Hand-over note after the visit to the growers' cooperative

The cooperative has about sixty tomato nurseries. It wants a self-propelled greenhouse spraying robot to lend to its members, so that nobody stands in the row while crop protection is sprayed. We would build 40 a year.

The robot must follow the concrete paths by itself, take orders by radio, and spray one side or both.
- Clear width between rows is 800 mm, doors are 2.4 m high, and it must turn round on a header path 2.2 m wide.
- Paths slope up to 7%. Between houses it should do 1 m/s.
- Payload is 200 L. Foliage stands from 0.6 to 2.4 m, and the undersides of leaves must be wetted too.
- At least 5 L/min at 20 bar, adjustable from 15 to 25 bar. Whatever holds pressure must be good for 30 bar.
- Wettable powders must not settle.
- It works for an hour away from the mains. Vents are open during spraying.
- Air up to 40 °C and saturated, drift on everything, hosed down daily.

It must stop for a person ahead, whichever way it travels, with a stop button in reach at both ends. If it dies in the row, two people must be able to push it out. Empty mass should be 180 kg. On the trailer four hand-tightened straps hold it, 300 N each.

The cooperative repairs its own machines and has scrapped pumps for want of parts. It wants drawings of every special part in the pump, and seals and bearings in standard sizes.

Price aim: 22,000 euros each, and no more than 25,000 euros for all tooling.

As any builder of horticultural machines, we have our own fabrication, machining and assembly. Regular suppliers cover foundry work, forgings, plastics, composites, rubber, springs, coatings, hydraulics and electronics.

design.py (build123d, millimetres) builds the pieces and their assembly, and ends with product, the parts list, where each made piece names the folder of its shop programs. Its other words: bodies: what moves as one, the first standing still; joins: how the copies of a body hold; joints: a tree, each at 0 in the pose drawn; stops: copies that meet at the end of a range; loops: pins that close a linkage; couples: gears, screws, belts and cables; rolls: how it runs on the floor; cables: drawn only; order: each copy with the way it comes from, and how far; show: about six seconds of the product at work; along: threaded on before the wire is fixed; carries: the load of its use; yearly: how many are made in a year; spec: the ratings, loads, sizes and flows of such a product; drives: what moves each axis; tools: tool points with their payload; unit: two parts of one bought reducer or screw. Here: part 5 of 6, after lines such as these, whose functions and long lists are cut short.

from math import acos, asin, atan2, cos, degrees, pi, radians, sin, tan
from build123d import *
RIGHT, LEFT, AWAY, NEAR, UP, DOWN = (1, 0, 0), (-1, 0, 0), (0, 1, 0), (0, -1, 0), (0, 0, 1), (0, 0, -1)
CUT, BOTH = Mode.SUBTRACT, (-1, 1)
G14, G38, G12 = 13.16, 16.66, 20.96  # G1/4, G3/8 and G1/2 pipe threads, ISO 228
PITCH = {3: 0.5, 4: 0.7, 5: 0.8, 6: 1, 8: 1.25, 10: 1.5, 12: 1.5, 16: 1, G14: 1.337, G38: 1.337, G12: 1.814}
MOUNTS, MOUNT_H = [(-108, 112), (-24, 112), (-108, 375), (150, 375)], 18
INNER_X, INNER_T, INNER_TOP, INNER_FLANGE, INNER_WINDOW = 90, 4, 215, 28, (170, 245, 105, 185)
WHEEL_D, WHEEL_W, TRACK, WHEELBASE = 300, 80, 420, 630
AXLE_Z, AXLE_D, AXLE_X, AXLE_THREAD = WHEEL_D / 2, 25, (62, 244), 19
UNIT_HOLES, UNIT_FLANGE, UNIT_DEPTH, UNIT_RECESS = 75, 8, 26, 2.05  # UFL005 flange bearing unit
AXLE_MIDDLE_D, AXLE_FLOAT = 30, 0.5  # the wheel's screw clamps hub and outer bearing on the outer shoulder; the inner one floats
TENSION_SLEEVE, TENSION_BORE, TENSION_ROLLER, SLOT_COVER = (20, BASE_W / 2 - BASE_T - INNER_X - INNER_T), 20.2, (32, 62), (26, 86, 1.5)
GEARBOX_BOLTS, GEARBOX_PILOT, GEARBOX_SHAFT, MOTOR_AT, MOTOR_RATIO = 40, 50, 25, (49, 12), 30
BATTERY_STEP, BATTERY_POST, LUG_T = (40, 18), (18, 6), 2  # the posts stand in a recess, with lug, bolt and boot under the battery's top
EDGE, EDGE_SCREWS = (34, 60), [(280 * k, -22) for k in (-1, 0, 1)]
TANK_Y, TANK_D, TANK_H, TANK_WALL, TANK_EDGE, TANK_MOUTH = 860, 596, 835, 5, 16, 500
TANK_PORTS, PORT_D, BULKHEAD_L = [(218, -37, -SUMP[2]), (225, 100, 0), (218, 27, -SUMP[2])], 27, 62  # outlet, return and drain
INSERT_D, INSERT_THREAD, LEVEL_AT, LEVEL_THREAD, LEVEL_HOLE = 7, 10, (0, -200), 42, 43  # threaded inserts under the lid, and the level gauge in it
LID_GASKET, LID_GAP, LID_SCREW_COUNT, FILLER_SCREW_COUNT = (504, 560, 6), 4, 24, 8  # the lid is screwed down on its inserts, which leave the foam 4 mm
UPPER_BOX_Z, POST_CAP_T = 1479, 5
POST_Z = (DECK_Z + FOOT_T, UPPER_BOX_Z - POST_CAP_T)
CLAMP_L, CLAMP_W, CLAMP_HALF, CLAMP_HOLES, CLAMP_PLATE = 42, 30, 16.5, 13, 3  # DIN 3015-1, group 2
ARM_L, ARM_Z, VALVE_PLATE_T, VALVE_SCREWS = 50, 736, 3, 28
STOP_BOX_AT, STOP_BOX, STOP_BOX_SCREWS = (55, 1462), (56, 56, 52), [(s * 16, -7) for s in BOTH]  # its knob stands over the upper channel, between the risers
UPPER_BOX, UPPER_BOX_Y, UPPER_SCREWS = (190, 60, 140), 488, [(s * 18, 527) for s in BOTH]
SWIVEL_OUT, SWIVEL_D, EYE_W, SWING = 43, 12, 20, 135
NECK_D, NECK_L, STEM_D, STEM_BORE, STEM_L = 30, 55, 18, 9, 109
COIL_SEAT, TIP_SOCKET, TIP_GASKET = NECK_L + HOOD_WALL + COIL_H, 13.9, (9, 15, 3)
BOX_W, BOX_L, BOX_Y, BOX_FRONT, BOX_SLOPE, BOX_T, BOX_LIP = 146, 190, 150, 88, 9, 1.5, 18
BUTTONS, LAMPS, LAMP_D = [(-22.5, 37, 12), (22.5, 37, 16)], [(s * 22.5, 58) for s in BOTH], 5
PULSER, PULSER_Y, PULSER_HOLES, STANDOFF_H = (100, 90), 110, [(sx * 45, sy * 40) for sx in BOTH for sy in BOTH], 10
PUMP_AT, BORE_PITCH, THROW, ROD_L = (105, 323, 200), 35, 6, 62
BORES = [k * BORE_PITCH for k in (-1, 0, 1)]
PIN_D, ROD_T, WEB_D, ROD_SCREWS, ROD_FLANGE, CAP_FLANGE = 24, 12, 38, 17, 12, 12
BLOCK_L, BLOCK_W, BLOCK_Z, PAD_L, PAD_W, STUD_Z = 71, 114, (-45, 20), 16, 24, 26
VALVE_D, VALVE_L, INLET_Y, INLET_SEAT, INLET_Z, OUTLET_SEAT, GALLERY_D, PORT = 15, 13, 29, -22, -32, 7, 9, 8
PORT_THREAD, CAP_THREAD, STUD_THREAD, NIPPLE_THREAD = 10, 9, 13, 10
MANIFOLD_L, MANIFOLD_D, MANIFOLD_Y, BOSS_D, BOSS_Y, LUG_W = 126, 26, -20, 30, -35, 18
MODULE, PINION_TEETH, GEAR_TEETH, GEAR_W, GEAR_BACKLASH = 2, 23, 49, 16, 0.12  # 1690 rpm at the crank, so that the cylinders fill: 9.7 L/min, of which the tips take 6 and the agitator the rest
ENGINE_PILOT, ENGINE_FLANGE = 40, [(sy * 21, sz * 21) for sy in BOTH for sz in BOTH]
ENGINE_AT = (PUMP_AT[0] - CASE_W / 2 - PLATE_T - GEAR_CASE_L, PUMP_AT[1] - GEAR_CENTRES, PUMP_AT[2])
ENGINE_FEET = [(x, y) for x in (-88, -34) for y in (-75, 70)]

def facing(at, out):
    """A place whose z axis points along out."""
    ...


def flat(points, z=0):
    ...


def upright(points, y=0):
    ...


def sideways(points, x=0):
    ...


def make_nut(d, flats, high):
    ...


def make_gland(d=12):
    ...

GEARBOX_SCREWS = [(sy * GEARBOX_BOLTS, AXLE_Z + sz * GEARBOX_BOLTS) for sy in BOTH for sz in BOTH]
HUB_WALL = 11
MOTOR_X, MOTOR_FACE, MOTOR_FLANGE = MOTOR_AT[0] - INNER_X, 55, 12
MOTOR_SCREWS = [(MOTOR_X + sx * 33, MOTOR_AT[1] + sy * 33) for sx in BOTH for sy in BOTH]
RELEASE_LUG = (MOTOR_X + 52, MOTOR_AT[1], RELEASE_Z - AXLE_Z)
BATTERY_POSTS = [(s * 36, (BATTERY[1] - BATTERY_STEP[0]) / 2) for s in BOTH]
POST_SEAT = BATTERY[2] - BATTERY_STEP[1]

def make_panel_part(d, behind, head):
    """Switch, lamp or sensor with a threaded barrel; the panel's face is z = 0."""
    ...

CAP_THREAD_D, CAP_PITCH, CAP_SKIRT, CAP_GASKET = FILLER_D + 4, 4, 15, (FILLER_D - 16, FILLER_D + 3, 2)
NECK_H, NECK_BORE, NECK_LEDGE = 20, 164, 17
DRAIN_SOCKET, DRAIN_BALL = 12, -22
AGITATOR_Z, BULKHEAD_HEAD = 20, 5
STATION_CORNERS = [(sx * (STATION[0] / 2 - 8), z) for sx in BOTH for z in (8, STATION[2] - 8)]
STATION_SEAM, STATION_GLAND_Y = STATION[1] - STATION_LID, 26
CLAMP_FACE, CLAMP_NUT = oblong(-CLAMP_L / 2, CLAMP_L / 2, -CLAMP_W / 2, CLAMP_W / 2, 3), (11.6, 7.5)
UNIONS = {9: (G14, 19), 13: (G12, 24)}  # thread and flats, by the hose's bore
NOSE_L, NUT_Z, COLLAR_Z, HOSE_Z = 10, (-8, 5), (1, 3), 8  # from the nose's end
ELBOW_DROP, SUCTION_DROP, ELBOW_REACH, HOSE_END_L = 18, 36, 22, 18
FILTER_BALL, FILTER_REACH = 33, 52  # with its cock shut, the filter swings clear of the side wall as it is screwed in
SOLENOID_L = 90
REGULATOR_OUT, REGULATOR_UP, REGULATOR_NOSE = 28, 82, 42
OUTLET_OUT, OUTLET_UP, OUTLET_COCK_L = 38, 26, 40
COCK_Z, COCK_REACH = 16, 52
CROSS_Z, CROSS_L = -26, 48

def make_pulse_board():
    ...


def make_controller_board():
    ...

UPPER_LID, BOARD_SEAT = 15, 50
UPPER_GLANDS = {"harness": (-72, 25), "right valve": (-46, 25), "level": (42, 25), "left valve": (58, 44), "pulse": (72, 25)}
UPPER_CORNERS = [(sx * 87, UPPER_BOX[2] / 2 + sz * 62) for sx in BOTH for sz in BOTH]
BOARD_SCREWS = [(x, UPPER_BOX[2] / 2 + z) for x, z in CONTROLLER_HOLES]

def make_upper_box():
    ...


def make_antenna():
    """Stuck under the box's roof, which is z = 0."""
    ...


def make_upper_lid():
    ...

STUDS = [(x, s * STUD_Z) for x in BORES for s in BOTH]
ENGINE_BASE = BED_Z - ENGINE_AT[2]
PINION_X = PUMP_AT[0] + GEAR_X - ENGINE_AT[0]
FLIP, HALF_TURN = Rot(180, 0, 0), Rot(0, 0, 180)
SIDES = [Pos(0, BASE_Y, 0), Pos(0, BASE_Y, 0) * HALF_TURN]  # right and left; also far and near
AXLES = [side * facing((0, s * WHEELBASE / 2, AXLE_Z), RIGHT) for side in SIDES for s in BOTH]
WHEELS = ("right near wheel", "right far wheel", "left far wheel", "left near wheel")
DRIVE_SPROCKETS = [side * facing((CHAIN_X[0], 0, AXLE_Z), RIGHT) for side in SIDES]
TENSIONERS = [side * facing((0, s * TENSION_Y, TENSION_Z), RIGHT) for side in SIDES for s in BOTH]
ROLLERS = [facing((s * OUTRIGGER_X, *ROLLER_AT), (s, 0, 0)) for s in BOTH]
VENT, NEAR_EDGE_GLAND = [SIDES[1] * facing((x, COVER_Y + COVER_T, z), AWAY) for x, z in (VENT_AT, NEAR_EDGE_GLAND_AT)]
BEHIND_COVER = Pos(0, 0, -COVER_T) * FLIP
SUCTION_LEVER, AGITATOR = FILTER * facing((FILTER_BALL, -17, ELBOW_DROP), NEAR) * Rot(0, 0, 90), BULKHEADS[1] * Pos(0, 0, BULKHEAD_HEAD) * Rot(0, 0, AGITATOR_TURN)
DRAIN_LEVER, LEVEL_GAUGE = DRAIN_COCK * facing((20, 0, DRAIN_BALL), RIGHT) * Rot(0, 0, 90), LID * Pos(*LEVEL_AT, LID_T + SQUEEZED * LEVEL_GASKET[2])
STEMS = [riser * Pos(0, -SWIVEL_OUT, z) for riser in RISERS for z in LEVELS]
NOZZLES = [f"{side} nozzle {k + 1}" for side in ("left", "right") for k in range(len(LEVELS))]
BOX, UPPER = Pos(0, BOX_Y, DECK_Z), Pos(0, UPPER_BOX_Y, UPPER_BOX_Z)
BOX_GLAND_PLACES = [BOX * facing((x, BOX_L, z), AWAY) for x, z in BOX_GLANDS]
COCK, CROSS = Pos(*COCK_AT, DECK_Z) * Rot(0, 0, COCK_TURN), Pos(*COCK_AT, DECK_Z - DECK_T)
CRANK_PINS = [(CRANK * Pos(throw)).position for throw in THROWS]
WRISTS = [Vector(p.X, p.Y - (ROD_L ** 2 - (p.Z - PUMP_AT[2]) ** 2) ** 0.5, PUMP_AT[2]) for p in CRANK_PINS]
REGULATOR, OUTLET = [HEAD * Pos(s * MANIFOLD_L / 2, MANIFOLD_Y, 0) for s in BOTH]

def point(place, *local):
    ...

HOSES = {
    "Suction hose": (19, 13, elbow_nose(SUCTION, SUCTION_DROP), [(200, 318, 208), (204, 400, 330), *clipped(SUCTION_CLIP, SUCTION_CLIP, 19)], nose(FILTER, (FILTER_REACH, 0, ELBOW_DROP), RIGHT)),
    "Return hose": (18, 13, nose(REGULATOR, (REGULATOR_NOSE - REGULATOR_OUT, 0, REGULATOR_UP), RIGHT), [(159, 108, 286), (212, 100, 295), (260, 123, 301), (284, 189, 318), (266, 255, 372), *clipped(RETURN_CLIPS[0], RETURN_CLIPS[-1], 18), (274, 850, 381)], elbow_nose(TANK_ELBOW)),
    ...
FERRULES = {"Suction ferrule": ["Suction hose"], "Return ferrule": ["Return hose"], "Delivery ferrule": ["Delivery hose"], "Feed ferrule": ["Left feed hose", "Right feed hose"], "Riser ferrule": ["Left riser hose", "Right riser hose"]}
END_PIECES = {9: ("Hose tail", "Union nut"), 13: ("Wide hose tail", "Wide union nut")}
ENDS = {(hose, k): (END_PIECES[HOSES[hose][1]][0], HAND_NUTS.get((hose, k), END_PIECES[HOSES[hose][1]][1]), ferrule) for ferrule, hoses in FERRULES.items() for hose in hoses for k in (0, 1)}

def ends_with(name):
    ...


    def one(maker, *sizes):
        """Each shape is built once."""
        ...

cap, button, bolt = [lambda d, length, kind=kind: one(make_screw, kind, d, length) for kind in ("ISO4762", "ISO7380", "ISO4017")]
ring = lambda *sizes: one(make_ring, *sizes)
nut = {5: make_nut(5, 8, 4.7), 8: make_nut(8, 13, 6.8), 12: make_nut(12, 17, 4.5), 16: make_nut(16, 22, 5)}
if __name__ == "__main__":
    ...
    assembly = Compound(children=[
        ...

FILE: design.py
        *[BOX * facing((x, -BOX_T, z), NEAR) * one(make_panel_part, LAMP_D, 14, [(3.2, 0), (3.2, 1), (1.5, 1), (1.5, 3, 1)]) for x, z in LAMPS],  # Lamp
        *[BOX * facing((x, BOX_T, z), AWAY) * one(make_nut, LAMP_D, 8, 2.5) for x, z in LAMPS],  # Lamp nut
        *[place * one(make_gland) for place in BOX_GLAND_PLACES],  # Gland
        *[place * Pos(0, 0, -BOX_T) * FLIP * nut[12] for place in BOX_GLAND_PLACES],  # Gland nut
        *[BOX * Pos(x, PULSER_Y + y, 0) * ring(3, 4.2, STANDOFF_H) for x, y in PULSER_HOLES],  # Standoff
        BOX * Pos(0, PULSER_Y, STANDOFF_H) * make_pulse_board(),  # Pulse board-1
        *[BOX * Pos(x, PULSER_Y + y, STANDOFF_H + 1.6) * button(3, 6) for x, y in PULSER_HOLES],  # Board screw
        UPPER * make_upper_box(),  # Upper box-1
        UPPER * make_upper_lid(),  # Upper lid-1
        *[UPPER * facing((x, 0, z), NEAR) * button(4, 25) for x, z in UPPER_CORNERS],  # Upper lid screw
        *[Pos(x, y, POST_Z[1]) * FLIP * button(5, 16) for x, y in UPPER_SCREWS],  # Upper box screw
        *[Pos(x, y, UPPER_BOX_Z + 3) * nut[5] for x, y in UPPER_SCREWS],  # Upper box nut
        *[UPPER * Pos(x, y, 0) * FLIP * one(make_gland) for x, y in UPPER_GLANDS.values()],  # Gland
        UPPER * Pos(12, 33, UPPER_BOX[2] - 3) * make_antenna(),  # Antenna-1
        UPPER * facing((0, BOARD_SEAT, UPPER_BOX[2] / 2), NEAR) * make_controller_board(),  # Controller board-1
        *[UPPER * facing((x, BOARD_SEAT - 1.6, z), NEAR) * button(3, 6) for x, z in BOARD_SCREWS],  # Board screw
        NEAR_EDGE_GLAND * one(make_gland),  # Gland-19
        NEAR_EDGE_GLAND * BEHIND_COVER * nut[12],  # Gland nut-15
    ])


# ---------------------------------------------------------------- product

def copies(name, *numbers):
    """Copies 1 to n of a piece, or those from a to b."""
    first, last = numbers if len(numbers) == 2 else (1, numbers[0])
    return [f"{name}-{k}" for k in range(first, last + 1)]


def shop(material, finish):
    return {"material": material, "finish": finish}


def bought(name, finish=None, material=None, grams=None, *threads):
    return {key: value for key, value in dict(bought=name, finish=finish, material=material, grams=grams, threads=list(threads)).items() if value}


def thread(male, d, start, along, length, pitch=None):
    return {"male": male, "d": d, "pitch": pitch or PITCH[d], "from": list(start), "to": list(Vector(start) + Vector(along) * length)}


def nose_thread(at, along, bore, length):
    return thread(True, UNIONS[bore][0], Vector(at) + Vector(along) * (length - NOSE_L), along, NOSE_L)


def nut_thread(bore):
    return thread(False, UNIONS[bore][0], (0, 0, NUT_Z[0]), UP, COLLAR_Z[0] - NUT_Z[0])


def put(names, way=UP, travel=60, **more):
    return {"put": names if isinstance(names, list) else [names], "from": list(way), "travel": travel, **more}


def led(names, *path):
    return {"put": names if isinstance(names, list) else [names], "path": [list(move) for move in path]}


def group(name, first, *steps):
    return {"group": name, "steps": [{"put": first if isinstance(first, list) else [first]}, *steps]}


def cable(d, finish, *points):
    """Points are (x, y, z) on the frame, or (body, (x, y, z)); each takes its direction from its neighbours."""
    bodies, spots = zip(*[p if isinstance(p[0], str) else ("frame", p) for p in points])
    ways = [(Vector(spots[min(k + 1, len(spots) - 1)]) - Vector(spots[k])).normalized() if k == 0 else (Vector(spots[k]) - Vector(spots[k - 1])).normalized() for k in range(len(spots))]
    ways = [(way + ways[min(k + 1, len(ways) - 1)]).normalized() for k, way in enumerate(ways)]
    return {"d": d, "finish": finish, "through": [[body, [round(v, 1) for v in spot], [round(v, 3) for v in way]] for body, spot, way in zip(bodies, spots, ways)]}


ORIGIN = (0, 0, 0)
MALE_PORT, WIDE_PORT = [thread(True, d, ORIGIN, DOWN, 9) for d in (G14, G38)]
STAINLESS, STEEL, ALUMINIUM = "stainless steel 304", "mild steel S235", "aluminium 5052-H32"
BASE_PAINT, YELLOW, RED, GREY = "#2b2d30 paint", "#f2cb1d paint", "#c0231b paint", "#9aa1a8 paint"
ENGINE_NAME = "four-stroke petrol engine 80 cm3, 1.1 kW at 3600 rpm, with tank and recoil starter"
MOTOR_NAME, GEARBOX_NAME = "brushless servo motor 24 V 1 kW 4000 rpm, 80 frame, with encoder and 1 N m brake with hand release and release contact", "hypoid gearbox 30:1, 130 N m, 200 N m for short times"
ROLLER_NAME, DRAIN_NAME, STOP_NAME = "nylon roller 40 x 40 with spanner bush", "drain ball cock M26 x 1.5 with 19 mm spout", "mushroom stop button in an enclosure IP66, two break contacts"
FILTER_NAME, COCK_NAME, STATION_NAME = "suction filter G3/8 x G1/2, 50 mesh, self-closing, with ball cock", "twin ball cock G1/4, 40 bar", "enclosure IP66 170 x 80 x 65 for three 22 mm devices"
SLOT_NUT = {d: bought(f"slot nut M{d} for 10 mm slot", "zinc steel", STEEL, 18, thread(False, d, (0, 0, -1.5), DOWN, 9)) for d in (5, 8)}
STREET_ELBOW = bought("street elbow G1/4", "stainless steel", STAINLESS, 95, thread(True, G14, ORIGIN, LEFT, 9), thread(False, G14, (OUTLET_OUT, 0, OUTLET_UP), DOWN, 11))

PIECES = {
    "Deck rail": shop("aluminium 6063-T6", "aluminium"),
    "Cross member": shop("aluminium 6063-T6", "aluminium"),
    "Deck plate": shop(STAINLESS, "stainless steel"),
    "Hook plate": shop(STAINLESS, "stainless steel"),
    "Hook": shop(STAINLESS, "stainless steel"),
    "Sensor bracket": shop(ALUMINIUM, "aluminium"),
    "Tray": shop(ALUMINIUM, "aluminium"),
    "Tray spacer": shop("aluminium 6061-T6", "aluminium"),
    "Corner guard": shop("PETG", "#9ccf7a plastic"),
    "Tray rod": shop("stainless steel 303", "stainless steel"),
    "Engine bed": shop(STEEL, "zinc steel"),
    "Pump spacer": shop("aluminium 6061-T6", "aluminium"),
    "Gear case": shop("aluminium 6061-T6", RED),
    "Gear plate": shop("aluminium 6061-T6", RED),
    "Pinion": shop("alloy steel 42CrMo4", "steel"),
    "Pump gear": shop("alloy steel 42CrMo4", "steel"),
    "Crankcase": shop("aluminium 6061-T6", RED),
    "Crank": shop("alloy steel 42CrMo4", "steel"),
    "Bearing cover": shop("aluminium 6061-T6", RED),
    "Rear gasket": shop("rubber NBR", "black rubber"),
    "Rear cover": shop("aluminium 6061-T6", RED),
    "Connecting rod": shop("aluminium 7075-T6", "aluminium"),
    "Rod cap": shop("aluminium 7075-T6", "aluminium"),
    "Crosshead": shop("steel C45", "steel"),
    "Seal retainer": shop("brass C360", "brass"),
    "Valve block": {**shop("brass C360", "brass"), "threads": [thread(False, 16, (x, INLET_Y, BLOCK_Z[1]), DOWN, CAP_THREAD) for x in BORES] + [thread(False, 8, p, AWAY, STUD_THREAD) for p in upright(STUDS)]},
    "Valve cap": {**shop("brass C360", "brass"), "threads": [thread(True, 16, (0, 0, -2), DOWN, 7)]},
    "Manifold": {**shop("brass CC754S", "brass"), "threads": [thread(False, 16, (x, BOSS_Y, 0), AWAY, CAP_THREAD) for x in BORES]},
    "Floor pan": shop(STEEL, BASE_PAINT),
    "Inner wall": shop(STEEL, BASE_PAINT),
    "End plate": shop(STEEL, BASE_PAINT),
    "Side wall": shop(STEEL, BASE_PAINT),
    "Side door": shop(ALUMINIUM, BASE_PAINT),
    "Door gasket": shop("foam", "black rubber"),
    "Cover gasket": shop("foam", "black rubber"),
    "Tension sleeve": shop("stainless steel 303", "stainless steel"),
    "Tension roller": shop("acetal (POM)", "white plastic"),
    "Slot cover": shop(STAINLESS, "stainless steel"),
    "Outrigger": shop(STEEL, BASE_PAINT),
    "Bumper": shop(ALUMINIUM, BASE_PAINT),
    "Edge bracket": shop(ALUMINIUM, BASE_PAINT),
    "Base lid": shop(ALUMINIUM, "aluminium"),
    "Lid membrane": shop("rubber NBR", "black rubber"),
    "Axle": shop("steel C45", "steel"),
    "Battery shelf": shop(ALUMINIUM, "aluminium"),
    "Partition": shop(ALUMINIUM, "aluminium"),
    "Driver shelf": shop(ALUMINIUM, "aluminium"),
    "Battery strap": shop(STAINLESS, "stainless steel"),
    "Battery stop": shop(ALUMINIUM, "aluminium"),
    "Far cover": shop(ALUMINIUM, BASE_PAINT),
    "Near cover": shop(ALUMINIUM, BASE_PAINT),
    "Tank": shop("HDPE", "black plastic"),
    "Tank lid": shop("HDPE", "black plastic"),
    "Lid gasket": shop("foam", "black rubber"),
    "Neck gasket": shop("foam", "black rubber"),
    "Station plate": shop(STEEL, "#a9bcc6 paint"),
    "Hoop": shop(STEEL, "#a9bcc6 paint"),
    "Upright": shop(STEEL, "#a9bcc6 paint"),
    "Post foot": shop(STEEL, YELLOW),
    "Post": shop(STEEL, YELLOW),
    "Post sleeve": shop(STEEL, YELLOW),
    "Gusset": shop(STEEL, YELLOW),
    "Valve arm": shop(STEEL, YELLOW),
    "Valve plate": shop(STEEL, YELLOW),
    "Stop plate": shop(STEEL, YELLOW),
    "Post cap": shop(STEEL, YELLOW),
    "Clamp channel": shop(STEEL, "zinc steel"),
    "Riser": shop(STAINLESS, "stainless steel"),
    "Riser foot": shop(STAINLESS, "stainless steel"),
    "Riser plug": shop(STAINLESS, "stainless steel"),
    "Swivel stub": shop(STAINLESS, "stainless steel"),
    "Nozzle stem": {**shop("acetal (POM)", "black plastic"), "threads": [thread(True, 16, (0, 0, -STEM_L), UP, STEM_L - COIL_SEAT - 1.5, 1.5)]},
    "Nozzle hood": shop("ASA", "black plastic"),
    "Electrode": shop(STAINLESS, "stainless steel"),
    "Box chassis": shop("steel DC01", GREY),
    "Box cover": shop("steel DC01", GREY),
    "Box panel": shop(ALUMINIUM, "black paint"),
    "Pulse board": shop("FR4", "green plastic"),
    "Controller board": shop("FR4", "green plastic"),
}
for name, piece in PIECES.items():
    piece["folder"] = name.lower().replace(" ", "_")

STANDARD = {
    "ISO7380 M10x55": ["Frame screw"],
    "ISO7380 M8x20": ["Unit screw", "Wheel screw", "Foot screw"],
    "ISO7380 M8x16": ["Hook screw", "Gearbox screw"],
    "ISO7380 M6x16": ["Tray screw"],
    "ISO7380 M6x12": ["Mount screw", "Wall screw", "Outrigger screw", "Bumper screw"],
    "ISO7380 M5x16": ["Side screw", "Rear screw", "Neck screw", "Upper box screw"],
    "ISO7380 M5x12": ["Deck screw", "Earth screw", "Clip screw", "Edge screw", "Lid screw"],
    "ISO7380 M5x10": ["Panel screw", "Edge bracket screw"],
    "ISO7380 M5x8": ["Bracket screw"],
    "ISO7380 M4x25": ["Upper lid screw", "Station lid screw"],
    "ISO7380 M4x10": ["Device screw", "Box foot screw", "Partition screw"],
    "ISO7380 M4x8": ["Shelf screw", "Cover screw", "Door screw", "Station screw"],
    "ISO10642 M4x8": ["Flush screw"],
    "ISO7380 M3x6": ["Box cover screw", "Board screw", "Duct screw"],
    "ISO4762 M8x16": ["Base screw"],
    "ISO4762 M6x65": ["Block screw"],
    "ISO4762 M6x45": ["Spacer screw"],
    "ISO4762 M6x16": ["Flange screw"],
    "ISO4762 M5x60": ["Plunger screw"],
    "ISO4762 M5x20": ["Motor screw"],
    "ISO4762 M5x16": ["Gear case screw"],
    "ISO4762 M4x30": ["Guide screw"],
    "ISO4762 M4x25": ["Rod screw"],
    "ISO4762 M4x10": ["Valve screw", "Stop box screw"],
    "ISO4017 M8x80": ["Tension bolt"],
    "ISO4017 M8x60": ["Roller bolt"],
    "ISO4017 M8x45": ["Channel bolt"],
    "ISO4017 M8x20": ["Ear bolt"],
    "ISO4017 M8x16": ["Cage bolt"],
    "ISO4017 M8x12": ["Terminal bolt"],
    "ISO4017 M6x35": ["Clamp screw"],
    "ISO4017 M6x16": ["Engine bolt"],
    "ISO4017 M6x12": ["Gear bolt"],
    "ISO4017 M6x8": ["Drain screw"],
    "ISO4017 M5x8": ["Strap bolt"],
    "ISO4026 M6x10": ["Sprocket screw"],
    "ISO4026 M5x6": ["Insert screw"],
    "ROD M8x40": ["Head stud"],
    "ISO4032 M8": ["Unit nut", "Cage nut", "Channel nut"],
    "ISO7040 M8": ["Roller nut"],
    "ISO7040 M6": ["Mount nut"],
    "ISO10511 M4": ["Box foot nut"],
    "CLINCH M6": ["Wall nut", "Floor nut"],
    "CLINCH M5": ["Strap nut"],
    "CLINCH M4": ["Device nut"],
    "CLINCH M3": ["Box cover nut"],
    "ISO4032 M5": ["Panel nut", "Upper box nut", "Lid nut"],
    "ISO4035 M5x0.5": ["Lamp nut"],
    "ISO4035 M12x1": ["Charge button nut"],
    "ISO4035 M16x1": ["Panel stop nut"],
    "DIN1587 M8": ["Head nut", "Swivel nut"],
    "ISO7089 M8": ["Rod washer"],
    "ISO2338 4x12": ["Dowel"],
    "ORING 15x2": ["Head O-ring"],
    "ORING 9.5x1.5": ["Swivel O-ring"],
    "ORING 8.5x1.5": ["Outer O-ring"],
    "BEARING 6204": ["Crank bearing inner", "Crank bearing outer"],
    "STANDOFF M3x10": ["Standoff"],
    "GLAND M12": ["Gland"],
    "GLAND M16": ["Power gland"],
}
PIECES |= {name: bought(standard, "stainless steel" if standard[:3] in ("ISO", "DIN", "ROD") else None) for standard, names in STANDARD.items() for name in names}
PIECES |= {
    "Deck slot nut": SLOT_NUT[5], "Earth slot nut": SLOT_NUT[5], "Clip slot nut": SLOT_NUT[5],
    "Hook slot nut": SLOT_NUT[8], "Rod slot nut": SLOT_NUT[8], "Base slot nut": SLOT_NUT[8], "Foot slot nut": SLOT_NUT[8], "Tension nut": SLOT_NUT[8],
    "Earth washer": bought("washer DIN 7349 5.3", "stainless steel", STAINLESS),
    "Duct washer": bought("washer DIN 7349 3.2", "stainless steel", STAINLESS),
    "Cage washer": bought("washer DIN 9021 8.4", "stainless steel", STAINLESS),
    "Swivel washer": bought("washer DIN 9021 8.4", "stainless steel", STAINLESS),
    "Thrust washer": bought("thrust washer 11.2 x 26 x 1", "stainless steel", STAINLESS),
    "Disc spring": bought("disc spring DIN 2093 22.5 x 11.2 x 0.6, 1.4 free, 370 N at 1", "stainless steel", "stainless spring steel 301"),
    "Stop pin": bought("hardened dowel pin ISO 8734 C1 4 x 12", "stainless steel", "stainless steel 420"),
    "Wrist pin": bought("hardened dowel pin ISO 8734 8 x 22", "steel", "bearing steel 100Cr6"),
    "Rod dowel": bought("hollow dowel 6 x 8, bore 4.3", "steel", "steel C45"),
    "Stub cap": bought("push-on end cap 26", "black rubber", "rubber EPDM"),
    "Lead clip": bought("self-adhesive clip for a 4 mm lead", "black plastic", "PA6"),
    "Hood nut": bought("lock nut M16 x 1.5", "black plastic", "PA6-GF30", 2, thread(False, 16, ORIGIN, UP, 6, 1.5)),
    "Insulator": bought("high-voltage sleeve 5 x 8", "white plastic", "silicone"),
    **dict.fromkeys(("Cable tie", "Lead tie"), {**bought("cable tie 4 wide", "black plastic", "PA6"), "flexible": True}),
    **{f"{kind} clip": bought(f"cushioned clip DIN 3016-1, {HOSES[kind + ' hose'][0]} x 15, stainless band in EPDM", "black rubber", "rubber EPDM", 12) for kind in ("Suction", "Return")},
    **{name: bought(f"swivel hose tail {bore} with 60 degree cone and O-ring, ISO 8434-6", "stainless steel", STAINLESS) for bore, (name, _) in END_PIECES.items()},
    "Union nut": bought("union nut G1/4", "stainless steel", STAINLESS, None, nut_thread(9)),
    "Hand nut": bought("union nut G1/4, brass in a moulded grip, 50 bar", "black plastic", "brass CW617N", 22, nut_thread(9)),
    "Wide union nut": bought("union nut G1/2", "stainless steel", STAINLESS, None, nut_thread(13)),
    "Wing nut": bought("union nut G1/2 with wings", "brass", "brass CW617N", None, nut_thread(13)),
    "Partition seal": bought("edge seal for 2 mm sheet", "black rubber", "rubber EPDM"),
    "Level gasket": bought("flat gasket 42 x 58 x 2", "black rubber", "rubber EPDM"),
    **{name: bought(f"crimp ferrule for hose {HOSES[hoses[0]][1]} x {HOSES[hoses[0]][0]}", *(("brass", "brass C260") if "Return" in name else ("stainless steel", STAINLESS))) for name, hoses in FERRULES.items()},
    "Tip gasket": bought("flat gasket 9 x 15 x 3", "black rubber", "rubber EPDM"),
    "Drain washer": bought("copper sealing washer DIN 7603 6 x 10", "copper", "copper"),
    "Strap pad": bought("self-adhesive foam strip 50 x 6", "black rubber", "EPDM foam"),
    "Terminal boot": bought("insulating boot for a battery post", "black rubber", "rubber EPDM"),
    "Cable lug": bought("tubular cable lug 16 mm2, M8", "tin", "copper"),
    "Gear washer": bought("shaft end washer 6.4 x 24 x 2", "steel", STEEL),
    "Wheel washer": bought("shaft end washer 8.4 x 36 x 3", "zinc steel", STEEL),
    "Plunger washer": bought("copper sealing washer DIN 7603 5 x 9", "copper", "copper"),
    "Cap washer": bought("bonded sealing washer M16, 16.7 x 24 x 1.5", "stainless steel", STAINLESS),
    "Gear key": bought("key DIN 6885 A 5 x 5 x 12", "steel", "steel C45"),
    "Drive key": bought("key DIN 6885 A 8 x 7 x 28", "steel", "steel C45"),
    "Sprocket key": bought("key DIN 6885 A 8 x 7 x 28", "steel", "steel C45"),
    "Wheel key": bought("key DIN 6885 A 8 x 7 x 40", "steel", "steel C45"),
    "Grommet": bought("grommet 20 x 2", "black rubber", "rubber EPDM"),
    "Shelf grommet": bought("grommet 20 x 3", "black rubber", "rubber EPDM"),
    "Release grommet": bought("grommet 10 x 3, bore 6", "black rubber", "rubber EPDM"),
    "Gland nut": bought("lock nut M12 x 1.5", "grey plastic", "PA6-GF30", 1, thread(False, 12, ORIGIN, UP, 4.5)),
    "Power gland nut": bought("lock nut M16 x 1.5", "grey plastic", "PA6-GF30", 2, thread(False, 16, ORIGIN, UP, 5, 1.5)),
    "Vent plug": bought("membrane breather M12 x 1.5, IP68", "black plastic", "PA6", 2, thread(True, 12, ORIGIN, DOWN, 10)),
    "Engine mount": bought("anti-vibration mount 26 x 18, M6 male and female", "black rubber", "rubber NR", 25, thread(False, 6, ORIGIN, UP, 8), thread(True, 6, (0, 0, MOUNT_H), UP, 12)),
    "Engine block": bought(ENGINE_NAME, "aluminium", "aluminium A380", 3400, *[thread(False, 6, p, LEFT, 14) for p in sideways(ENGINE_FLANGE)], *[thread(False, 6, p, UP, 14) for p in flat(ENGINE_FEET, ENGINE_BASE)]),
    "Engine shaft": bought(ENGINE_NAME, "steel", "steel C45", 2300, thread(False, 6, (0, 0, PINION_X + GEAR_W - 0.5), DOWN, 13)),
    "Engine shroud": bought(ENGINE_NAME, "black plastic", "PA6-GF30", 1300),
    "Fan cover": bought(ENGINE_NAME, "#c8281c plastic", "PA6-GF30", 350),
    "Engine switch": bought(ENGINE_NAME, "#1fa874 plastic", "PA6-GF30", 30),
    "Fuel tank": bought(ENGINE_NAME, "black plastic", "HDPE", 900),
    "Recoil starter": bought(ENGINE_NAME, "black plastic", "PA6-GF30", 450),
    "Muffler": bought(ENGINE_NAME, "blackened steel", STEEL, 600),
    "Oil cap": bought(ENGINE_NAME, "#e5a416 plastic", "PA6-GF30", 15),
    "Sight plug": bought("oil sight plug M12 with seal", "brass", "brass C360", 14, thread(True, 12, ORIGIN, DOWN, 6)),
    "Breather": bought("oil filler with breather M12", "#c0231b plastic", "PA6-GF30", 8, thread(True, 12, ORIGIN, DOWN, 6)),
    "Grease nipple": bought("grease nipple DIN 71412 M6", "zinc steel", STEEL, 3, thread(True, 6, ORIGIN, DOWN, 5.5)),
    "Plunger": bought("ground alumina plunger 15 x 53 with bore 5.1, both ends chamfered, to our drawing", "white ceramic", "ceramic", 31),
    "Oil seal": bought("rod oil seal 15 x 28 x 7", "black rubber", "rubber NBR"),
    "Packing": bought("U-packing 15 x 24 x 7", "black rubber", "rubber FKM"),
    "Check valve": bought("check valve cartridge 15 x 13 with 8 mm seat, cage, disc, spring and O-ring", "white plastic", "acetal (POM)", 5),
    "Regulator": bought("pressure regulator G1/4, 5 to 30 bar, with return", "brass", "brass CW617N", 480, thread(True, G14, ORIGIN, RIGHT, 9), nose_thread((-REGULATOR_OUT, 0, REGULATOR_UP), RIGHT, 13, REGULATOR_NOSE)),
    "Regulator knob": bought("pressure regulator G1/4, 5 to 30 bar, with return", "black plastic", "PA6-GF30", 70),
    "Outlet elbow": STREET_ELBOW, "Gauge elbow": STREET_ELBOW,
    "Outlet cock": bought("ball cock G1/4, 40 bar", "brass", "brass CW617N", 75, MALE_PORT, nose_thread(ORIGIN, UP, 9, OUTLET_COCK_L)),
    "Suction elbow": bought("long swivel elbow G3/8 x G1/2", "stainless steel", STAINLESS, 150, WIDE_PORT, nose_thread((0, 0, SUCTION_DROP), RIGHT, 13, ELBOW_REACH)),
    "Tank elbow": bought("swivel elbow G3/8 x G1/2", "stainless steel", STAINLESS, 100, WIDE_PORT, nose_thread((0, 0, ELBOW_DROP), RIGHT, 13, ELBOW_REACH)),
    "Hose elbow": bought("swivel elbow G1/4 x G1/4", "stainless steel", STAINLESS, 60, MALE_PORT, nose_thread((0, 0, ELBOW_DROP), RIGHT, 9, ELBOW_REACH)),
    "Hose end": bought("double nipple G1/4", "stainless steel", STAINLESS, 32, MALE_PORT, nose_thread(ORIGIN, UP, 9, HOSE_END_L)),
    "Deck cock": bought(COCK_NAME, "chrome", "brass CW617N", 260, thread(True, G14, ORIGIN, DOWN, 11), *[nose_thread((0, 0, COCK_Z), (0, s, 0), 9, COCK_REACH) for s in BOTH]),
    "Cock lever": bought(COCK_NAME, "black plastic", "PA6-GF30", 5),
    "Cross fitting": bought("cross G1/4, one port male", "brass", "brass CW617N", 190, thread(False, G14, ORIGIN, DOWN, 11), *[thread(False, G14, (s * 15, 0, CROSS_Z), (-s, 0, 0), 10) for s in BOTH], nose_thread(ORIGIN, DOWN, 9, CROSS_L)),
    "Air chamber": bought("air chamber 0.1 L G1/4, 40 bar", "blackened steel", STAINLESS, 320, MALE_PORT),
    "Gauge": bought("pressure gauge 40 mm, 0 to 40 bar, G1/4", "stainless steel", STAINLESS, 90, MALE_PORT),
    "Bearing housing": bought("sealed flange ball bearing unit UFL005", "zinc steel", "zinc", 120),
    "Bearing insert": bought("sealed flange ball bearing unit UFL005", "steel", "bearing steel 100Cr6", 110, thread(False, 5, (0, 18.5, UNIT_DEPTH - 4.5), NEAR, 6)),
    "Axle sprocket": bought("sprocket 08B, 25 teeth, bore 30 with keyway", "blackened steel", "steel C45", 790, thread(False, 6, (0, AXLE_MIDDLE_D / 2 + HUB_WALL, 14), NEAR, HUB_WALL)),
    "Drive sprocket": bought("sprocket for two single chains 08B, 15 teeth, bore 25 with keyway", "blackened steel", "steel C45", 400, thread(False, 6, (0, GEARBOX_SHAFT / 2 + HUB_WALL, 12), NEAR, HUB_WALL)),
    "Chain": bought("roller chain 08B, 70 links", "steel", "steel C45", 615),
    "Tip roller": bought(ROLLER_NAME, "white plastic", "PA6"),
    "Roller bush": bought(ROLLER_NAME, "zinc steel", STEEL),
    "Wheel rim": bought("foam-filled drive wheel 300 x 80, keyed hub 25", "#9aa1a8 paint", STEEL, 1500),
    "Tyre": bought("foam-filled drive wheel 300 x 80, keyed hub 25", "black rubber", "rubber NR", 2000),
    "Gearbox case": bought(GEARBOX_NAME, "aluminium", "aluminium A380", 2700, *[thread(False, 8, (0, y, z - AXLE_Z), LEFT, 15) for y, z in GEARBOX_SCREWS], *[thread(False, 5, p, DOWN, 9.5) for p in flat(MOTOR_SCREWS, MOTOR_FACE)]),
    "Gearbox input": bought(GEARBOX_NAME, "steel", "case-hardening steel 16MnCr5", 45),
    "Gearbox output": bought(GEARBOX_NAME, "steel", "case-hardening steel 16MnCr5", 1000),
    "Motor stator": bought(MOTOR_NAME, "black paint", STEEL, 2300),
    "Motor rotor": bought(MOTOR_NAME, "steel", "steel C45", 1200),
    "Motor brake": bought(MOTOR_NAME, "zinc steel", STEEL, 650, thread(False, 6, RELEASE_LUG, LEFT, 12)),
    "Release knob": bought("pull knob on a rod M6 x 78", "red plastic", "PA6-GF30", 25, thread(True, 6, ORIGIN, DOWN, 10)),
    "Motor encoder": bought(MOTOR_NAME, "black plastic", "PC", 60),
    "Release switch": bought(MOTOR_NAME, "black plastic", "PBT-GF30 V0", 10),
    "Contact edge": bought("contact edge 34 x 60 x 600 on its rail, with a chain of break contacts 24 V 0.5 A", "black rubber", "rubber EPDM", 650, *[thread(False, 5, (x, 0, 0), AWAY, 12) for x, _ in EDGE_SCREWS]),
    "Battery": bought("sealed lead battery 12 V 50 Ah with recessed M8 terminals", "#3a3f45 plastic", "ABS", 13000, *[thread(False, 8, p, DOWN, 12) for p in flat(BATTERY_POSTS, POST_SEAT + BATTERY_POST[1])]),
    "Motor driver": bought("two-channel brushless motor driver 24 V 2 x 160 A peak with brake outputs, encoder inputs and CAN", "aluminium", "aluminium 6063-T6", 800),
    "Main fuse": bought("bolt-on fuse 125 A 32 V, ISO 8820-5 SF51, ignition protected to ISO 8846", "black plastic", "PA6-GF30 V0", 20),
    "Fuse box": bought("fuse box with fuses 15 A and 5 A", "black plastic", "PA6-GF30 V0", 90),
    "Contactor": bought("contactor 24 V 150 A, coil 0.3 A with suppressor", "black plastic", "PA6-GF30 V0", 430),
    "Terminal block": bought("terminal block 21 ways, 20 A, with a plug-in bridge", "grey plastic", "PA6 V0", 175),
    "Stop box": bought(STOP_NAME, "black plastic", "PC V0", 110, *[thread(False, 4, p, AWAY, 9) for p in upright(STOP_BOX_SCREWS)]),
    "Stop knob": bought(STOP_NAME, "red plastic", "PC V0", 20),
    "Station box": bought(STATION_NAME, "grey plastic", "PC V0", 130, *[thread(False, 4, p, NEAR, 12) for p in upright(STATION_CORNERS, STATION_SEAM)]),
    "Station lid": bought(STATION_NAME, "#f2cb1d plastic", "PC V0", 65),
    "Stop button": bought("mushroom stop button 22 mm, two break contacts", "red plastic", "PC V0", 55, thread(True, 22, ORIGIN, DOWN, 45, 1.5)),
    "Key switch": bought("key switch 22 mm", "chrome", "zinc", 70, thread(True, 22, ORIGIN, DOWN, 45, 1.5)),
    "Charge socket": bought("charging socket 22 mm with cap, 15 A", "black plastic", "PA6-GF30 V0", 35, thread(True, 22, ORIGIN, DOWN, 35, 1.5)),
    "Switch nut": bought("lock nut M22 x 1.5", "black plastic", "PA6-GF30", 3, thread(False, 22, ORIGIN, UP, 6, 1.5)),
    "Obstacle sensor": bought("ultrasonic sensor M18, 24 V, PNP output that is on while the way is clear", "nickel", "brass C360", 45, thread(True, 18, ORIGIN, DOWN, 45, 1)),
    "Sensor nut": bought("lock nut M18 x 1", "nickel", "brass C360", 8, thread(False, 18, ORIGIN, UP, 4, 1)),
    "Guide sensor": bought("magnetic tape guide sensor 24 V, CAN", "black plastic", "ABS", 250),
    "Filler neck": bought("threaded tank filler neck 180", "black plastic", "PP", 140, thread(True, CAP_THREAD_D, (0, 0, NECK_H), DOWN, CAP_SKIRT, CAP_PITCH)),
    "Filler basket": bought("basket strainer for a filler neck 180", "black plastic", "PP", 150),
    "Filler cap": bought("vented screw cap 180 with tether", "black plastic", "PP", 150, thread(False, CAP_THREAD_D, (0, 0, -1), DOWN, CAP_SKIRT - 1, CAP_PITCH)),
    "Filler gasket": bought("flat gasket 164 x 183 x 2", "black rubber", "rubber EPDM"),
    "Tank insert": bought("flanged press-in insert M5, knurled, closed end", "stainless steel", STAINLESS, 4, thread(False, 5, (0, 0, TANK_WALL + LID_GAP), DOWN, INSERT_THREAD)),
    "Level gauge": bought("float level gauge 830 mm with dial and low-level contact 24 V", "black plastic", "PP", 240, thread(True, LEVEL_THREAD, ORIGIN, DOWN, 16, 2)),
    "Level nut": bought("lock nut M42 x 2", "black plastic", "PP-GF30", 8, thread(False, LEVEL_THREAD, ORIGIN, UP, 8, 2)),
    "Drain cock": bought(DRAIN_NAME, "black plastic", "PP-GF30", 60, thread(False, 26, ORIGIN, UP, DRAIN_SOCKET, 1.5)),
    "Drain lever": bought(DRAIN_NAME, "red plastic", "PP-GF30", 5),
    "Bulkhead": bought("tank bulkhead M26 x G3/8", "black plastic", "PP-GF30", 40, thread(True, 26, ORIGIN, DOWN, BULKHEAD_L, 1.5), thread(False, G38, (0, 0, -BULKHEAD_L), UP, 11), thread(False, G38, (0, 0, BULKHEAD_HEAD), DOWN, 11)),
    "Bulkhead gasket": bought("flat gasket 26 x 44 x 2", "black rubber", "rubber EPDM"),
    "Bulkhead nut": bought("bulkhead nut M26 x 1.5", "black plastic", "PP-GF30", 8, thread(False, 26, ORIGIN, UP, 10, 1.5)),
    "Suction filter": bought(FILTER_NAME, "black plastic", "PP-GF30", 170, WIDE_PORT, nose_thread((0, 0, ELBOW_DROP), RIGHT, 13, FILTER_REACH)),
    "Suction lever": bought(FILTER_NAME, "red plastic", "PP-GF30", 5),
    "Agitator": bought("venturi agitator G3/8 with 3 mm jet and non-return valve", "black plastic", "PP-GF30", 35, WIDE_PORT),
    "Valve plug": bought("sealed two-way connector in a self-adhesive holder", "black plastic", "PA6 V0", 8),
    "Pipe clamp": bought("pipe clamp half DIN 3015, 16 mm", "black plastic", "PP"),
    "Clamp base": bought("pipe clamp weld plate DIN 3015", "steel", STEEL, 35, *[thread(False, 6, (s * CLAMP_HOLES, 0, 0), AWAY, CLAMP_PLATE + CLAMP_NUT[1]) for s in BOTH]),
    "Branch plug": bought("three-way branch connector, self-adhesive", "black plastic", "PA6 V0", 4),
    "Clamp cover": bought("pipe clamp cover plate DIN 3015", "zinc steel", STEEL),
    "Duct": bought("slotted wiring duct 45 x 30", "#c9cce6 plastic", "PVC"),
    "Duct lid": bought("slotted wiring duct 45 x 30", "#c9cce6 plastic", "PVC"),
    "Transformer": bought("potted step-up transformer with diode, 12 V to 4 kV, limited to 0.2 mA", "black plastic", "PBT-GF30 V0", 60),
    "Spray tip": bought("hollow cone spray tip M16 x 1.5, 0.6 L/min at 20 bar, with filter and anti-drip valve", "#44464a plastic", "acetal (POM)", 9, thread(False, 16, ORIGIN, DOWN, 13, 1.5)),
    "Solenoid valve": bought("solenoid valve G1/4, 24 V 10 W, 40 bar", "brass", "brass CW617N", 330, *[thread(False, G14, (0, 0, s * SOLENOID_L / 2), (0, 0, -s), 11) for s in BOTH], *[thread(False, 4, (0, -17, s * VALVE_SCREWS), AWAY, 9) for s in BOTH]),
    "Solenoid coil": bought("solenoid valve G1/4, 24 V 10 W, 40 bar", "black plastic", "PBT-GF30 V0", 160),
    "Suction hose": bought("braided suction hose 13 x 19", "#c9a9a9 plastic", "rubber EPDM"),
    "Return hose": bought("hose 13 x 18, 10 bar", "black rubber", "rubber EPDM"),
    "Delivery hose": bought("spray hose 9 x 14, 50 bar", "#d98a1e plastic", "rubber EPDM"),
    "Left feed hose": bought("spray hose 9 x 17, 50 bar", "#4fd1c8 plastic", "rubber EPDM"),
    "Right feed hose": bought("spray hose 9 x 17, 50 bar", "#4fd1c8 plastic", "rubber EPDM"),
    "Left riser hose": bought("spray hose 9 x 16, 50 bar", "black rubber", "rubber EPDM"),
    "Right riser hose": bought("spray hose 9 x 16, 50 bar", "black rubber", "rubber EPDM"),
    "Charge button": bought("latching push button 12 mm, 24 V 2 A", "white plastic", "PC", 6, thread(True, 12, ORIGIN, DOWN, 22, 1)),
    "Panel stop": bought("latching stop button 16 mm, break contact 24 V 5 A", "red plastic", "PC", 10, thread(True, 16, ORIGIN, DOWN, 22, 1)),
    "Lamp": bought("panel LED with threaded barrel M5 x 0.5", "#7a1512 plastic", "PC", 1, thread(True, LAMP_D, ORIGIN, DOWN, 14, 0.5)),
    "Upper box": bought("enclosure IP65 190 x 140 x 60 with clear lid", "#a9bbe0 plastic", "PC", 230, *[thread(False, 4, p, AWAY, 12) for p in upright(UPPER_CORNERS, UPPER_LID)], *[thread(False, 3, p, AWAY, 7) for p in upright(BOARD_SCREWS, BOARD_SEAT)],
                        *[thread(False, 12, p, UP, 3) for p in flat(UPPER_GLANDS.values())]),
    "Upper lid": bought("enclosure IP65 190 x 140 x 60 with clear lid", "clear", "PC", 120),
    "Antenna": bought("self-adhesive antenna 920 MHz", "black plastic", "PET", 3),
}

BODIES = {"frame": ["Deck plate-1"]}
for k, wheel in enumerate(WHEELS, 1):
    BODIES[wheel] = [f"{name}-{k}" for name in ("Axle", "Axle sprocket", "Sprocket screw", "Sprocket key", "Wheel key", "Wheel rim", "Tyre", "Wheel washer", "Wheel screw")]
    BODIES[wheel] += [f"{name}-{n}" for name in ("Bearing insert", "Insert screw") for n in (k, k + 4)]
for k, side in enumerate(("right", "left"), 1):
    BODIES[f"{side} drive"] = [f"Gearbox output-{k}", f"Drive key-{k}", f"Drive sprocket-{k}", f"Sprocket screw-{k + 4}"]
    BODIES[f"{side} rotor"] = [f"Motor rotor-{k}", f"Gearbox input-{k}"]
BODIES["engine"] = ["Engine shaft-1", "Pinion-1", "Gear key-1", "Gear washer-1", "Gear bolt-1"]
BODIES["crank"] = ["Crank-1", "Pump gear-1", "Gear key-2", "Gear washer-2", "Gear bolt-2", *copies("Crank bearing inner", 2)]
for k in (1, 2, 3):
    BODIES[f"rod {k}"] = [f"Connecting rod-{k}", f"Rod cap-{k}", *copies("Rod screw", 2 * k - 1, 2 * k), *copies("Rod dowel", 2 * k - 1, 2 * k)]
    BODIES[f"plunger {k}"] = [f"{name}-{k}" for name in ("Crosshead", "Wrist pin", "Plunger", "Plunger washer", "Plunger screw")]
for k, nozzle in enumerate(NOZZLES, 1):
    BODIES[nozzle] = [f"{name}-{k}" for name in ("Nozzle stem", "Nozzle hood", "Transformer", "Hood nut", "Tip gasket", "Spray tip", "Electrode", "Insulator")]
BODIES |= {"right cock": ["Cock lever-2"], "left cock": ["Cock lever-1"], "drain": ["Drain lever-1"], "suction cock": ["Suction lever-1"], "pressure": ["Regulator knob-1"]}
BODIES |= {f"{side} roller": [f"Tip roller-{k}"] for k, side in enumerate(("left", "right"), 1)} | {f"tension roller {k}": [f"Tension roller-{k}"] for k in range(1, 5)}


def hinge(name, at, axis, on="frame", **more):
    return {"name": name, "type": "hinge", "on": on, "moves": name, "at": list(at), "axis": list(axis), **more}

JOINTS = [
    *[hinge(f"{side} drive", point(place, 0, 0, 0), LEFT) for side, place in zip(("right", "left"), DRIVE_SPROCKETS)],
    *[hinge(f"{side} rotor", point(place, *MOTOR_AT, AXLE_Z + 100), UP) for side, place in zip(("right", "left"), SIDES)],
    *[hinge(wheel, point(axle, 0, 0, TRACK / 2), LEFT) for wheel, axle in zip(WHEELS, AXLES)],
    *[hinge(f"tension roller {k}", point(place, 0, 0, INNER_X + INNER_T + TENSION_SLEEVE[1] / 2), LEFT) for k, place in enumerate(TENSIONERS, 1)],
    *[hinge(f"{side} roller", point(place, 0, 0, 0), LEFT) for side, place in zip(("left", "right"), ROLLERS)],
    hinge("engine", ENGINE_AT, RIGHT),
    hinge("crank", PUMP_AT, RIGHT),
    *[hinge(f"rod {k}", pin, RIGHT, "crank") for k, pin in enumerate(CRANK_PINS, 1)],
    *[{"name": f"plunger {k}", "type": "slide", "on": "frame", "moves": f"plunger {k}", "at": list(wrist), "axis": list(AWAY)} for k, wrist in enumerate(WRISTS, 1)],
    *[hinge(f"{side} cock", point(COCK, 0, s * 30, COCK_Z), UP, range=[0, 90], holds_by=[f"Cock lever-{k}", "Deck cock-1"]) for k, s, side in ((1, -1, "left"), (2, 1, "right"))],
    hinge("drain", point(DRAIN_LEVER, 0, 0, 0), RIGHT, range=[0, 90], holds_by=["Drain lever-1", "Drain cock-1"]),
    hinge("suction cock", point(SUCTION_LEVER, 0, 0, 0), RIGHT, range=[0, 90], holds_by=["Suction lever-1", "Suction filter-1"]),
    hinge("pressure", point(REGULATOR, 0, 0, REGULATOR_UP), RIGHT, holds_by=["Regulator knob-1", "Regulator-1"]),  # the knob screws in over some turns
    *[hinge(nozzle, point(stem, 0, 0, 0), AWAY if "left" in nozzle else NEAR, range=[0, SWING], holds_by=[f"Thrust washer-{k}", f"Nozzle stem-{k}"]) for k, (nozzle, stem) in enumerate(zip(NOZZLES, STEMS), 1)],
]

WALL_NUTS = {  # pressed in from the inside, on the right and on the left
    "Floor pan-1": (copies("Wall nut", 4), copies("Wall nut", 9, 12)),
    "End plate-1": (copies("Wall nut", 7, 8), copies("Wall nut", 13, 14)),
    "End plate-2": (copies("Wall nut", 5, 6), copies("Wall nut", 15, 16)),
}
CLINCHED = {
    **{host: right + left for host, (right, left) in WALL_NUTS.items()},
    "Battery shelf-1": copies("Strap nut", 8), "Driver shelf-1": copies("Device nut", 10), "Box chassis-1": copies("Box cover nut", 4) + copies("Standoff", 4),
}
CLINCHED["Floor pan-1"] += copies("Floor nut", 10)
END_COPIES = {end: [f"{name}-{ends_with(name).index(end) + 1}" for name in names] for end, names in ENDS.items()}
HOSE_CLIPS = {"Suction clip-1": "Suction hose-1", **dict.fromkeys(copies("Return clip", 3), "Return hose-1")}

# Threads on engine, pump, gearmotors, bearing units, sprockets, wheels, tray, post and swivels are set with medium thread-locker.
# A swivel's nut is drawn to 6 N m against its spindle's shoulder, which fixes the disc spring's height.
# Pipe threads, the tank's inserts and the filler neck's screws are set with thread sealant, and union nuts are left dry; bearing cover, gear plate, gear case and the upper box's floor screws with flange sealant.
# The seams of the base (side walls, lid, end plates, battery shelf, foot of the partition) and of the control box are closed with polyurethane sealant.
JOINS = [
    # MIG welds of base, cage and post; TIG welds of the hooks
    *[[wall, other, "weld"] for wall in copies("Inner wall", 2) for other in ("Floor pan-1", *copies("End plate", 2))],
    *[[plate, "Floor pan-1", "weld"] for plate in copies("End plate", 2)],
    *[[hoop, bar, "weld"] for hoop in copies("Hoop", 3) for bar in copies("Upright", 4)],
    *[[hoop, "Station plate-1", "weld"] for hoop in copies("Hoop", 2, 3)],
    *[["Post-1", other, "weld"] for other in ("Post foot-1", "Gusset-1", "Gusset-2", "Valve arm-1", "Stop plate-1", "Post cap-1", *copies("Post sleeve", 2))],
    *[["Post foot-1", gusset, "weld"] for gusset in copies("Gusset", 2)],
    ["Valve arm-1", "Valve plate-1", "weld"],
    *[[f"Clamp base-{k + 1}", f"Clamp channel-{1 + k // 2}", "weld"] for k in range(4)],
    *[[f"Hook-{k}", f"Hook plate-{k}", "weld"] for k in range(1, 5)],
    *[[f"Riser-{k}", f"{name}-{k}", "solder"] for k in (1, 2) for name in ("Riser foot", "Riser plug")],
    *[[f"Riser-{1 + k // 5}", f"Swivel stub-{k + 1}", "solder"] for k in range(10)],
    *[[f"Riser-{1 + k % 2}", f"Pipe clamp-{k + 1}", "clamp"] for k in range(8)],
    *[[f"Stop pin-{k}", f"Swivel stub-{k}", "press"] for k in range(1, 11)],
    *[[f"Wrist pin-{k}", f"Crosshead-{k}", "press"] for k in (1, 2, 3)],
    *[[dowel, host, "press"] for dowel, host in zip(copies("Dowel", 4), 2 * ["Crankcase-1"] + 2 * ["Gear case-1"])],
    *[[seal, "Crankcase-1", "press"] for seal in copies("Oil seal", 3)],
    *[[ring, "Crank-1", "press"] for ring in copies("Crank bearing inner", 2)],
    *[[f"Motor rotor-{k}", f"Gearbox input-{k}", "press"] for k in (1, 2)],  # the shaft's flat slides into the pinion's hub
    *[[nut, host, "press"] for host, nuts in CLINCHED.items() for nut in nuts],
    *[[f"Terminal boot-{k + 1}", f"Battery-{1 + k // 2}", "press"] for k in range(4)],
    *[[f"Solenoid coil-{k}", f"Solenoid valve-{k}", "press"] for k in (1, 2)],  # the valve's own nut holds its coil
    *[[insert, "Tank-1", "press"] for insert in copies("Tank insert", LID_SCREW_COUNT)],
    *[[f"Rod dowel-{k + 1}", f"Rod cap-{1 + k // 2}", "press"] for k in range(6)],
    *[[f"{soft}-{k}", f"{host}-{k}", "press"] for soft, host in (("Stub cap", "Swivel stub"), ("Insulator", "Electrode")) for k in range(1, 11)],
    *[[tie, "Post-1", "tie"] for tie in copies("Cable tie", 2)],
    *[[f"Lead tie-{k}", f"Outrigger-{k}", "tie"] for k in (1, 2)],
    *[[clip, hose, "clamp"] for clip, hose in HOSE_CLIPS.items()],
    *[[f"Door gasket-{k}", f"Side door-{k}", "glue"] for k in range(1, 7)],
    *[[gasket, cover, "glue"] for gasket, cover in zip(copies("Cover gasket", 2), ("Far cover-1", "Near cover-1"))],
    *[[piece, "Tray-1", "glue"] for piece in copies("Corner guard", 2) + copies("Lead clip", 2)],
    *[[f"Transformer-{k}", f"Nozzle hood-{k}", "glue"] for k in range(1, 11)],
    *[[f"Electrode-{k}", f"Transformer-{k}", "glue"] for k in range(1, 11)],  # silver-filled epoxy, which conducts
    *[[plug, "Duct-1", "glue"] for plug in copies("Branch plug", 5)],
    ["Strap pad-1", "Battery strap-1", "glue"],
    ["Lid membrane-1", "Base lid-1", "glue"],
    ["Antenna-1", "Upper box-1", "glue"],
    ["Valve plug-1", "Deck plate-1", "glue"],
    ["Tank-1", "Deck plate-1", "rests"],
    *[[a, b, "crimp"] for (hose, _), (tail, _, ferrule) in END_COPIES.items() for a, b in ((ferrule, tail), (ferrule, hose + "-1"), (hose + "-1", tail))],
]


def wall_nut_steps(host):
    return [put(nuts, way, 20) for nuts, way in zip(WALL_NUTS[host], (LEFT, RIGHT))]


def base_steps():
    steps = [*wall_nut_steps("Floor pan-1"), put(copies("Floor nut", 10)), put(copies("Inner wall", 2), UP, 170)]
    for k, way in ((1, AWAY), (2, NEAR)):
        steps += [group(f"end {k}", f"End plate-{k}", *wall_nut_steps(f"End plate-{k}")), put(f"@end {k}", way)]
    for k, s in ((1, 1), (2, -1)):
        out, axles, outer = (s, 0, 0), (2 * k - 1, 2 * k), (2 * k + 3, 2 * k + 4)
        steps += [
            *[led([f"Bearing housing-{n}", f"Bearing insert-{n}"], (-s * 10, 0, 0), (0, 0, 320)) for n in axles],
            put(copies("Unit screw", 4 * k - 3, 4 * k), out, 90), led(copies("Unit nut", 4 * k - 3, 4 * k), (-s * 25, 0, 0), (0, 0, 300)),
            group(f"gearmotor {k}", [f"Gearbox {part}-{k}" for part in ("case", "input", "output")], put([*[f"Motor {part}-{k}" for part in ("stator", "rotor", "brake", "encoder")], f"Release switch-{k}"]), put(copies("Motor screw", 4 * k - 3, 4 * k), UP, 200)),
            led(f"@gearmotor {k}", (-s * 5, 0, 0), (0, 0, 330)),
            put(copies("Gearbox screw", 4 * k - 3, 4 * k), out, 90),
            led(f"Drive key-{k}", (0, 0, -10), (s * 80, 0, 0)), put(f"Drive sprocket-{k}", out, 80), put(f"Sprocket screw-{k + 4}", UP, 260),
            put(copies("Axle", *axles), out, 120), put(copies("Insert screw", *axles), UP, 260),
            led(copies("Sprocket key", *axles), (0, 0, -10), (s * 160, 0, 0)), put(copies("Axle sprocket", *axles), out, 150), put(copies("Sprocket screw", *axles), UP, 260),
            led(copies("Tension nut", *axles), (-s * 10, 0, 0), (0, 0, 300)), put(copies("Tension sleeve", *axles), out, 90), put(copies("Tension roller", *axles), out, 90),
            *[{"put": [chain], "in_place": "wound"} for chain in copies("Chain", *axles)],  # laid on open, and closed by its connecting link
            group(f"side {k}", f"Side wall-{k}", *[put([f"Bearing housing-{n}", f"Bearing insert-{n}"], out) for n in outer], put(copies("Unit screw", 4 * k + 5, 4 * k + 8), out), put(copies("Unit nut", 4 * k + 5, 4 * k + 8), (-s, 0, 0)), put(f"Release grommet-{k}", out)),
        ]
    steps += [put(copies("Gland", 9, 10), UP, 350), put(copies("Gland nut", 9, 10), DOWN, 20)]
    steps += [group("battery shelf", "Battery shelf-1", put(copies("Strap nut", 8), DOWN)), put("@battery shelf", UP, 200), put(copies("Flush screw", 2), UP, 200)]
    for k, s in ((1, 1), (2, -1)):
        steps += [put(f"@side {k}", (s, 0, 0), 120), put(copies("Wall screw", 8 * k - 7, 8 * k), (s, 0, 0)), led(copies("Insert screw", 2 * k + 3, 2 * k + 4), (0, 0, 12), (s * 80, 0, 0))]
        steps += [put(copies("Slot cover", 2 * k - 1, 2 * k), (s, 0, 0)), put(copies("Tension bolt", 2 * k - 1, 2 * k), (s, 0, 0), 100), put(f"Release knob-{k}", (s, 0, 0), 100)]
    for k, s in ((1, -1), (2, 1)):
        steps += [group(f"outrigger {k}", f"Outrigger-{k}", put([f"Tip roller-{k}", f"Roller bush-{k}"], NEAR), put(f"Roller bolt-{k}", (s, 0, 0), 80), put(f"Roller nut-{k}", (-s, 0, 0))), put(f"@outrigger {k}", NEAR, 200)]
    return steps + [
        put(copies("Outrigger screw", 6), DOWN, 20), put(copies("Tray spacer", 2)),
        put(copies("Guide sensor", 2), DOWN, 20), put(copies("Guide screw", 4), DOWN, 35),
        group("partition", "Partition-1", put("Partition seal-1", UP, 190), put(copies("Power gland", 3), AWAY), put(copies("Power gland nut", 3), NEAR)), put("@partition", UP, 200), put(copies("Partition screw", 2), UP, 200),
        group("driver shelf", "Driver shelf-1", put(copies("Device nut", 10), DOWN)), put("@driver shelf", UP, 200), put(copies("Shelf screw", 4), UP, 200), put(copies("Shelf grommet", 2), UP, 200),
        put(["Motor driver-1", "Fuse box-1", "Contactor-1", "Terminal block-1"], UP, 200), put(copies("Device screw", 10), UP, 200),
        put("Battery-1", UP, 200), put("Battery-2", UP, 200), put([*copies("Cable lug", 2), "Main fuse-1"]), put(copies("Terminal bolt", 4)), put(copies("Terminal boot", 4)),
        group("strap", "Battery strap-1", put("Strap pad-1", DOWN, 180)), put("@strap", UP, 200), put(copies("Battery stop", 2), UP, 200), put(copies("Strap bolt", 8), UP, 200),
        group("base lid", "Base lid-1", put("Power gland-4"), put("Power gland nut-4", DOWN), put("Lid membrane-1")), put("@base lid"),
        group("far cover", "Far cover-1", put("Cover gasket-1", NEAR), put([*copies("Obstacle sensor", 2), "Gland-8"], AWAY), put([*copies("Sensor nut", 2), "Gland nut-8"], NEAR)),
        put("@far cover", AWAY, 80), put(copies("Cover screw", 7), AWAY),
        group("near cover", "Near cover-1", put("Cover gasket-2", AWAY), put([*copies("Gland", 7), "Gland-19", "Vent plug-1"], NEAR), put([*copies("Gland nut", 7), "Gland nut-11", "Gland nut-15"], AWAY)),
        put("@near cover", NEAR), put(copies("Cover screw", 8, 14), NEAR),
        group("bumper", "Bumper-1", put("Contact edge-1", AWAY), put(copies("Edge screw", 3), NEAR)), put("@bumper", AWAY, 120), put(copies("Bumper screw", 4), DOWN, 20),
        *[step for k, way in enumerate(3 * [RIGHT] + 3 * [LEFT], 1) for step in (
            group(f"door {k}", f"Side door-{k}", put(f"Door gasket-{k}", -Vector(way))), put(f"@door {k}", way), put(copies("Door screw", 6 * k - 5, 6 * k), way))],
    ]


def pump_steps():
    pushed_forward = {name: [0, PUMP_AT[1] - WEB_D / 2 - 3 - pin.Y, 0] for k, pin in enumerate(CRANK_PINS, 1) for name in (f"Connecting rod-{k}", f"Crosshead-{k}", f"Wrist pin-{k}")}
    return [
        *[step for k in (1, 2, 3) for step in (group(f"rod {k}", f"Crosshead-{k}", put(f"Connecting rod-{k}", AWAY), put(f"Wrist pin-{k}", RIGHT, 30)), put(f"@rod {k}", AWAY, 140))],
        put("Crank-1", RIGHT, 180, aside=pushed_forward),
        *[step for k, (pin, wrist) in enumerate(zip(CRANK_PINS, WRISTS), 1) for step in (
            group(f"cap {k}", f"Rod cap-{k}", put(copies("Rod dowel", 2 * k - 1, 2 * k), (wrist - pin).normalized(), 20)), led(f"@cap {k}", (pin - wrist).normalized() * 6, (0, 60, 0)))],
        *[put(copies("Rod screw", 2 * k + 1, 2 * k + 2), (pin - wrist).normalized()) for k, (pin, wrist) in enumerate(zip(CRANK_PINS, WRISTS))],
        put("Rear gasket-1", AWAY), put("Rear cover-1", AWAY), put([*copies("Rear screw", 4), "Sight plug-1"], AWAY), put("Breather-1"),
        put(["Crank bearing inner-1", "Crank bearing outer-1"], LEFT), put(["Crank bearing inner-2", "Crank bearing outer-2"], RIGHT),
        put("Bearing cover-1", RIGHT), put(copies("Side screw", 5, 8), RIGHT), put(copies("Dowel", 2), LEFT), put("Gear plate-1", LEFT), put(copies("Side screw", 4), LEFT),
        put("Gear key-2", AWAY, 80), put("Pump gear-1", LEFT), put("Gear washer-2", LEFT), put("Gear bolt-2", LEFT),
        group("engine", [f"{name}-1" for name, piece in PIECES.items() if piece.get("bought") == ENGINE_NAME],
              put("Gear key-1", AWAY, 120), put("Gear case-1", RIGHT), put(copies("Flange screw", 4) + copies("Dowel", 3, 4), RIGHT), put("Pinion-1", RIGHT), put("Gear washer-1", RIGHT), put("Gear bolt-1", RIGHT)),
        put("@engine", LEFT, 200), put([*copies("Gear case screw", 7), "Ear bolt-1"], RIGHT, 160), put("Drain washer-1", AWAY), put("Drain screw-1", AWAY), put("Drain washer-2", RIGHT), put("Drain screw-2", RIGHT),
        put(copies("Oil seal", 3), NEAR, 100), put(copies("Plunger", 3), NEAR, 120), put(copies("Plunger washer", 3), NEAR), put(copies("Plunger screw", 3), NEAR, 120), put(copies("Seal retainer", 3), NEAR, 100),
        group("block", "Valve block-1", put(copies("Packing", 3), AWAY), put(copies("Check valve", 3)), put(copies("Cap washer", 3)), put(copies("Valve cap", 3)), put(copies("Grease nipple", 3)), put("Suction elbow-1", RIGHT)),
        put("@block", NEAR, 100), put(copies("Block screw", 4), NEAR, 100), put(copies("Head stud", 6), NEAR), put(copies("Check valve", 4, 6), NEAR), put(copies("Head O-ring", 3), NEAR),
        group("manifold", "Manifold-1", put(["Regulator-1", "Regulator knob-1"], LEFT), put("Outlet elbow-1", RIGHT), put("Outlet cock-1")),
        put("@manifold", NEAR), put(copies("Head nut", 6), NEAR), put(copies("Cap washer", 4, 6), NEAR), put(copies("Valve cap", 4, 6), NEAR),
        put(copies("Pump spacer", 2), DOWN), put("Engine bed-1", DOWN), put(copies("Engine bolt", 4) + copies("Spacer screw", 2), DOWN),
    ]
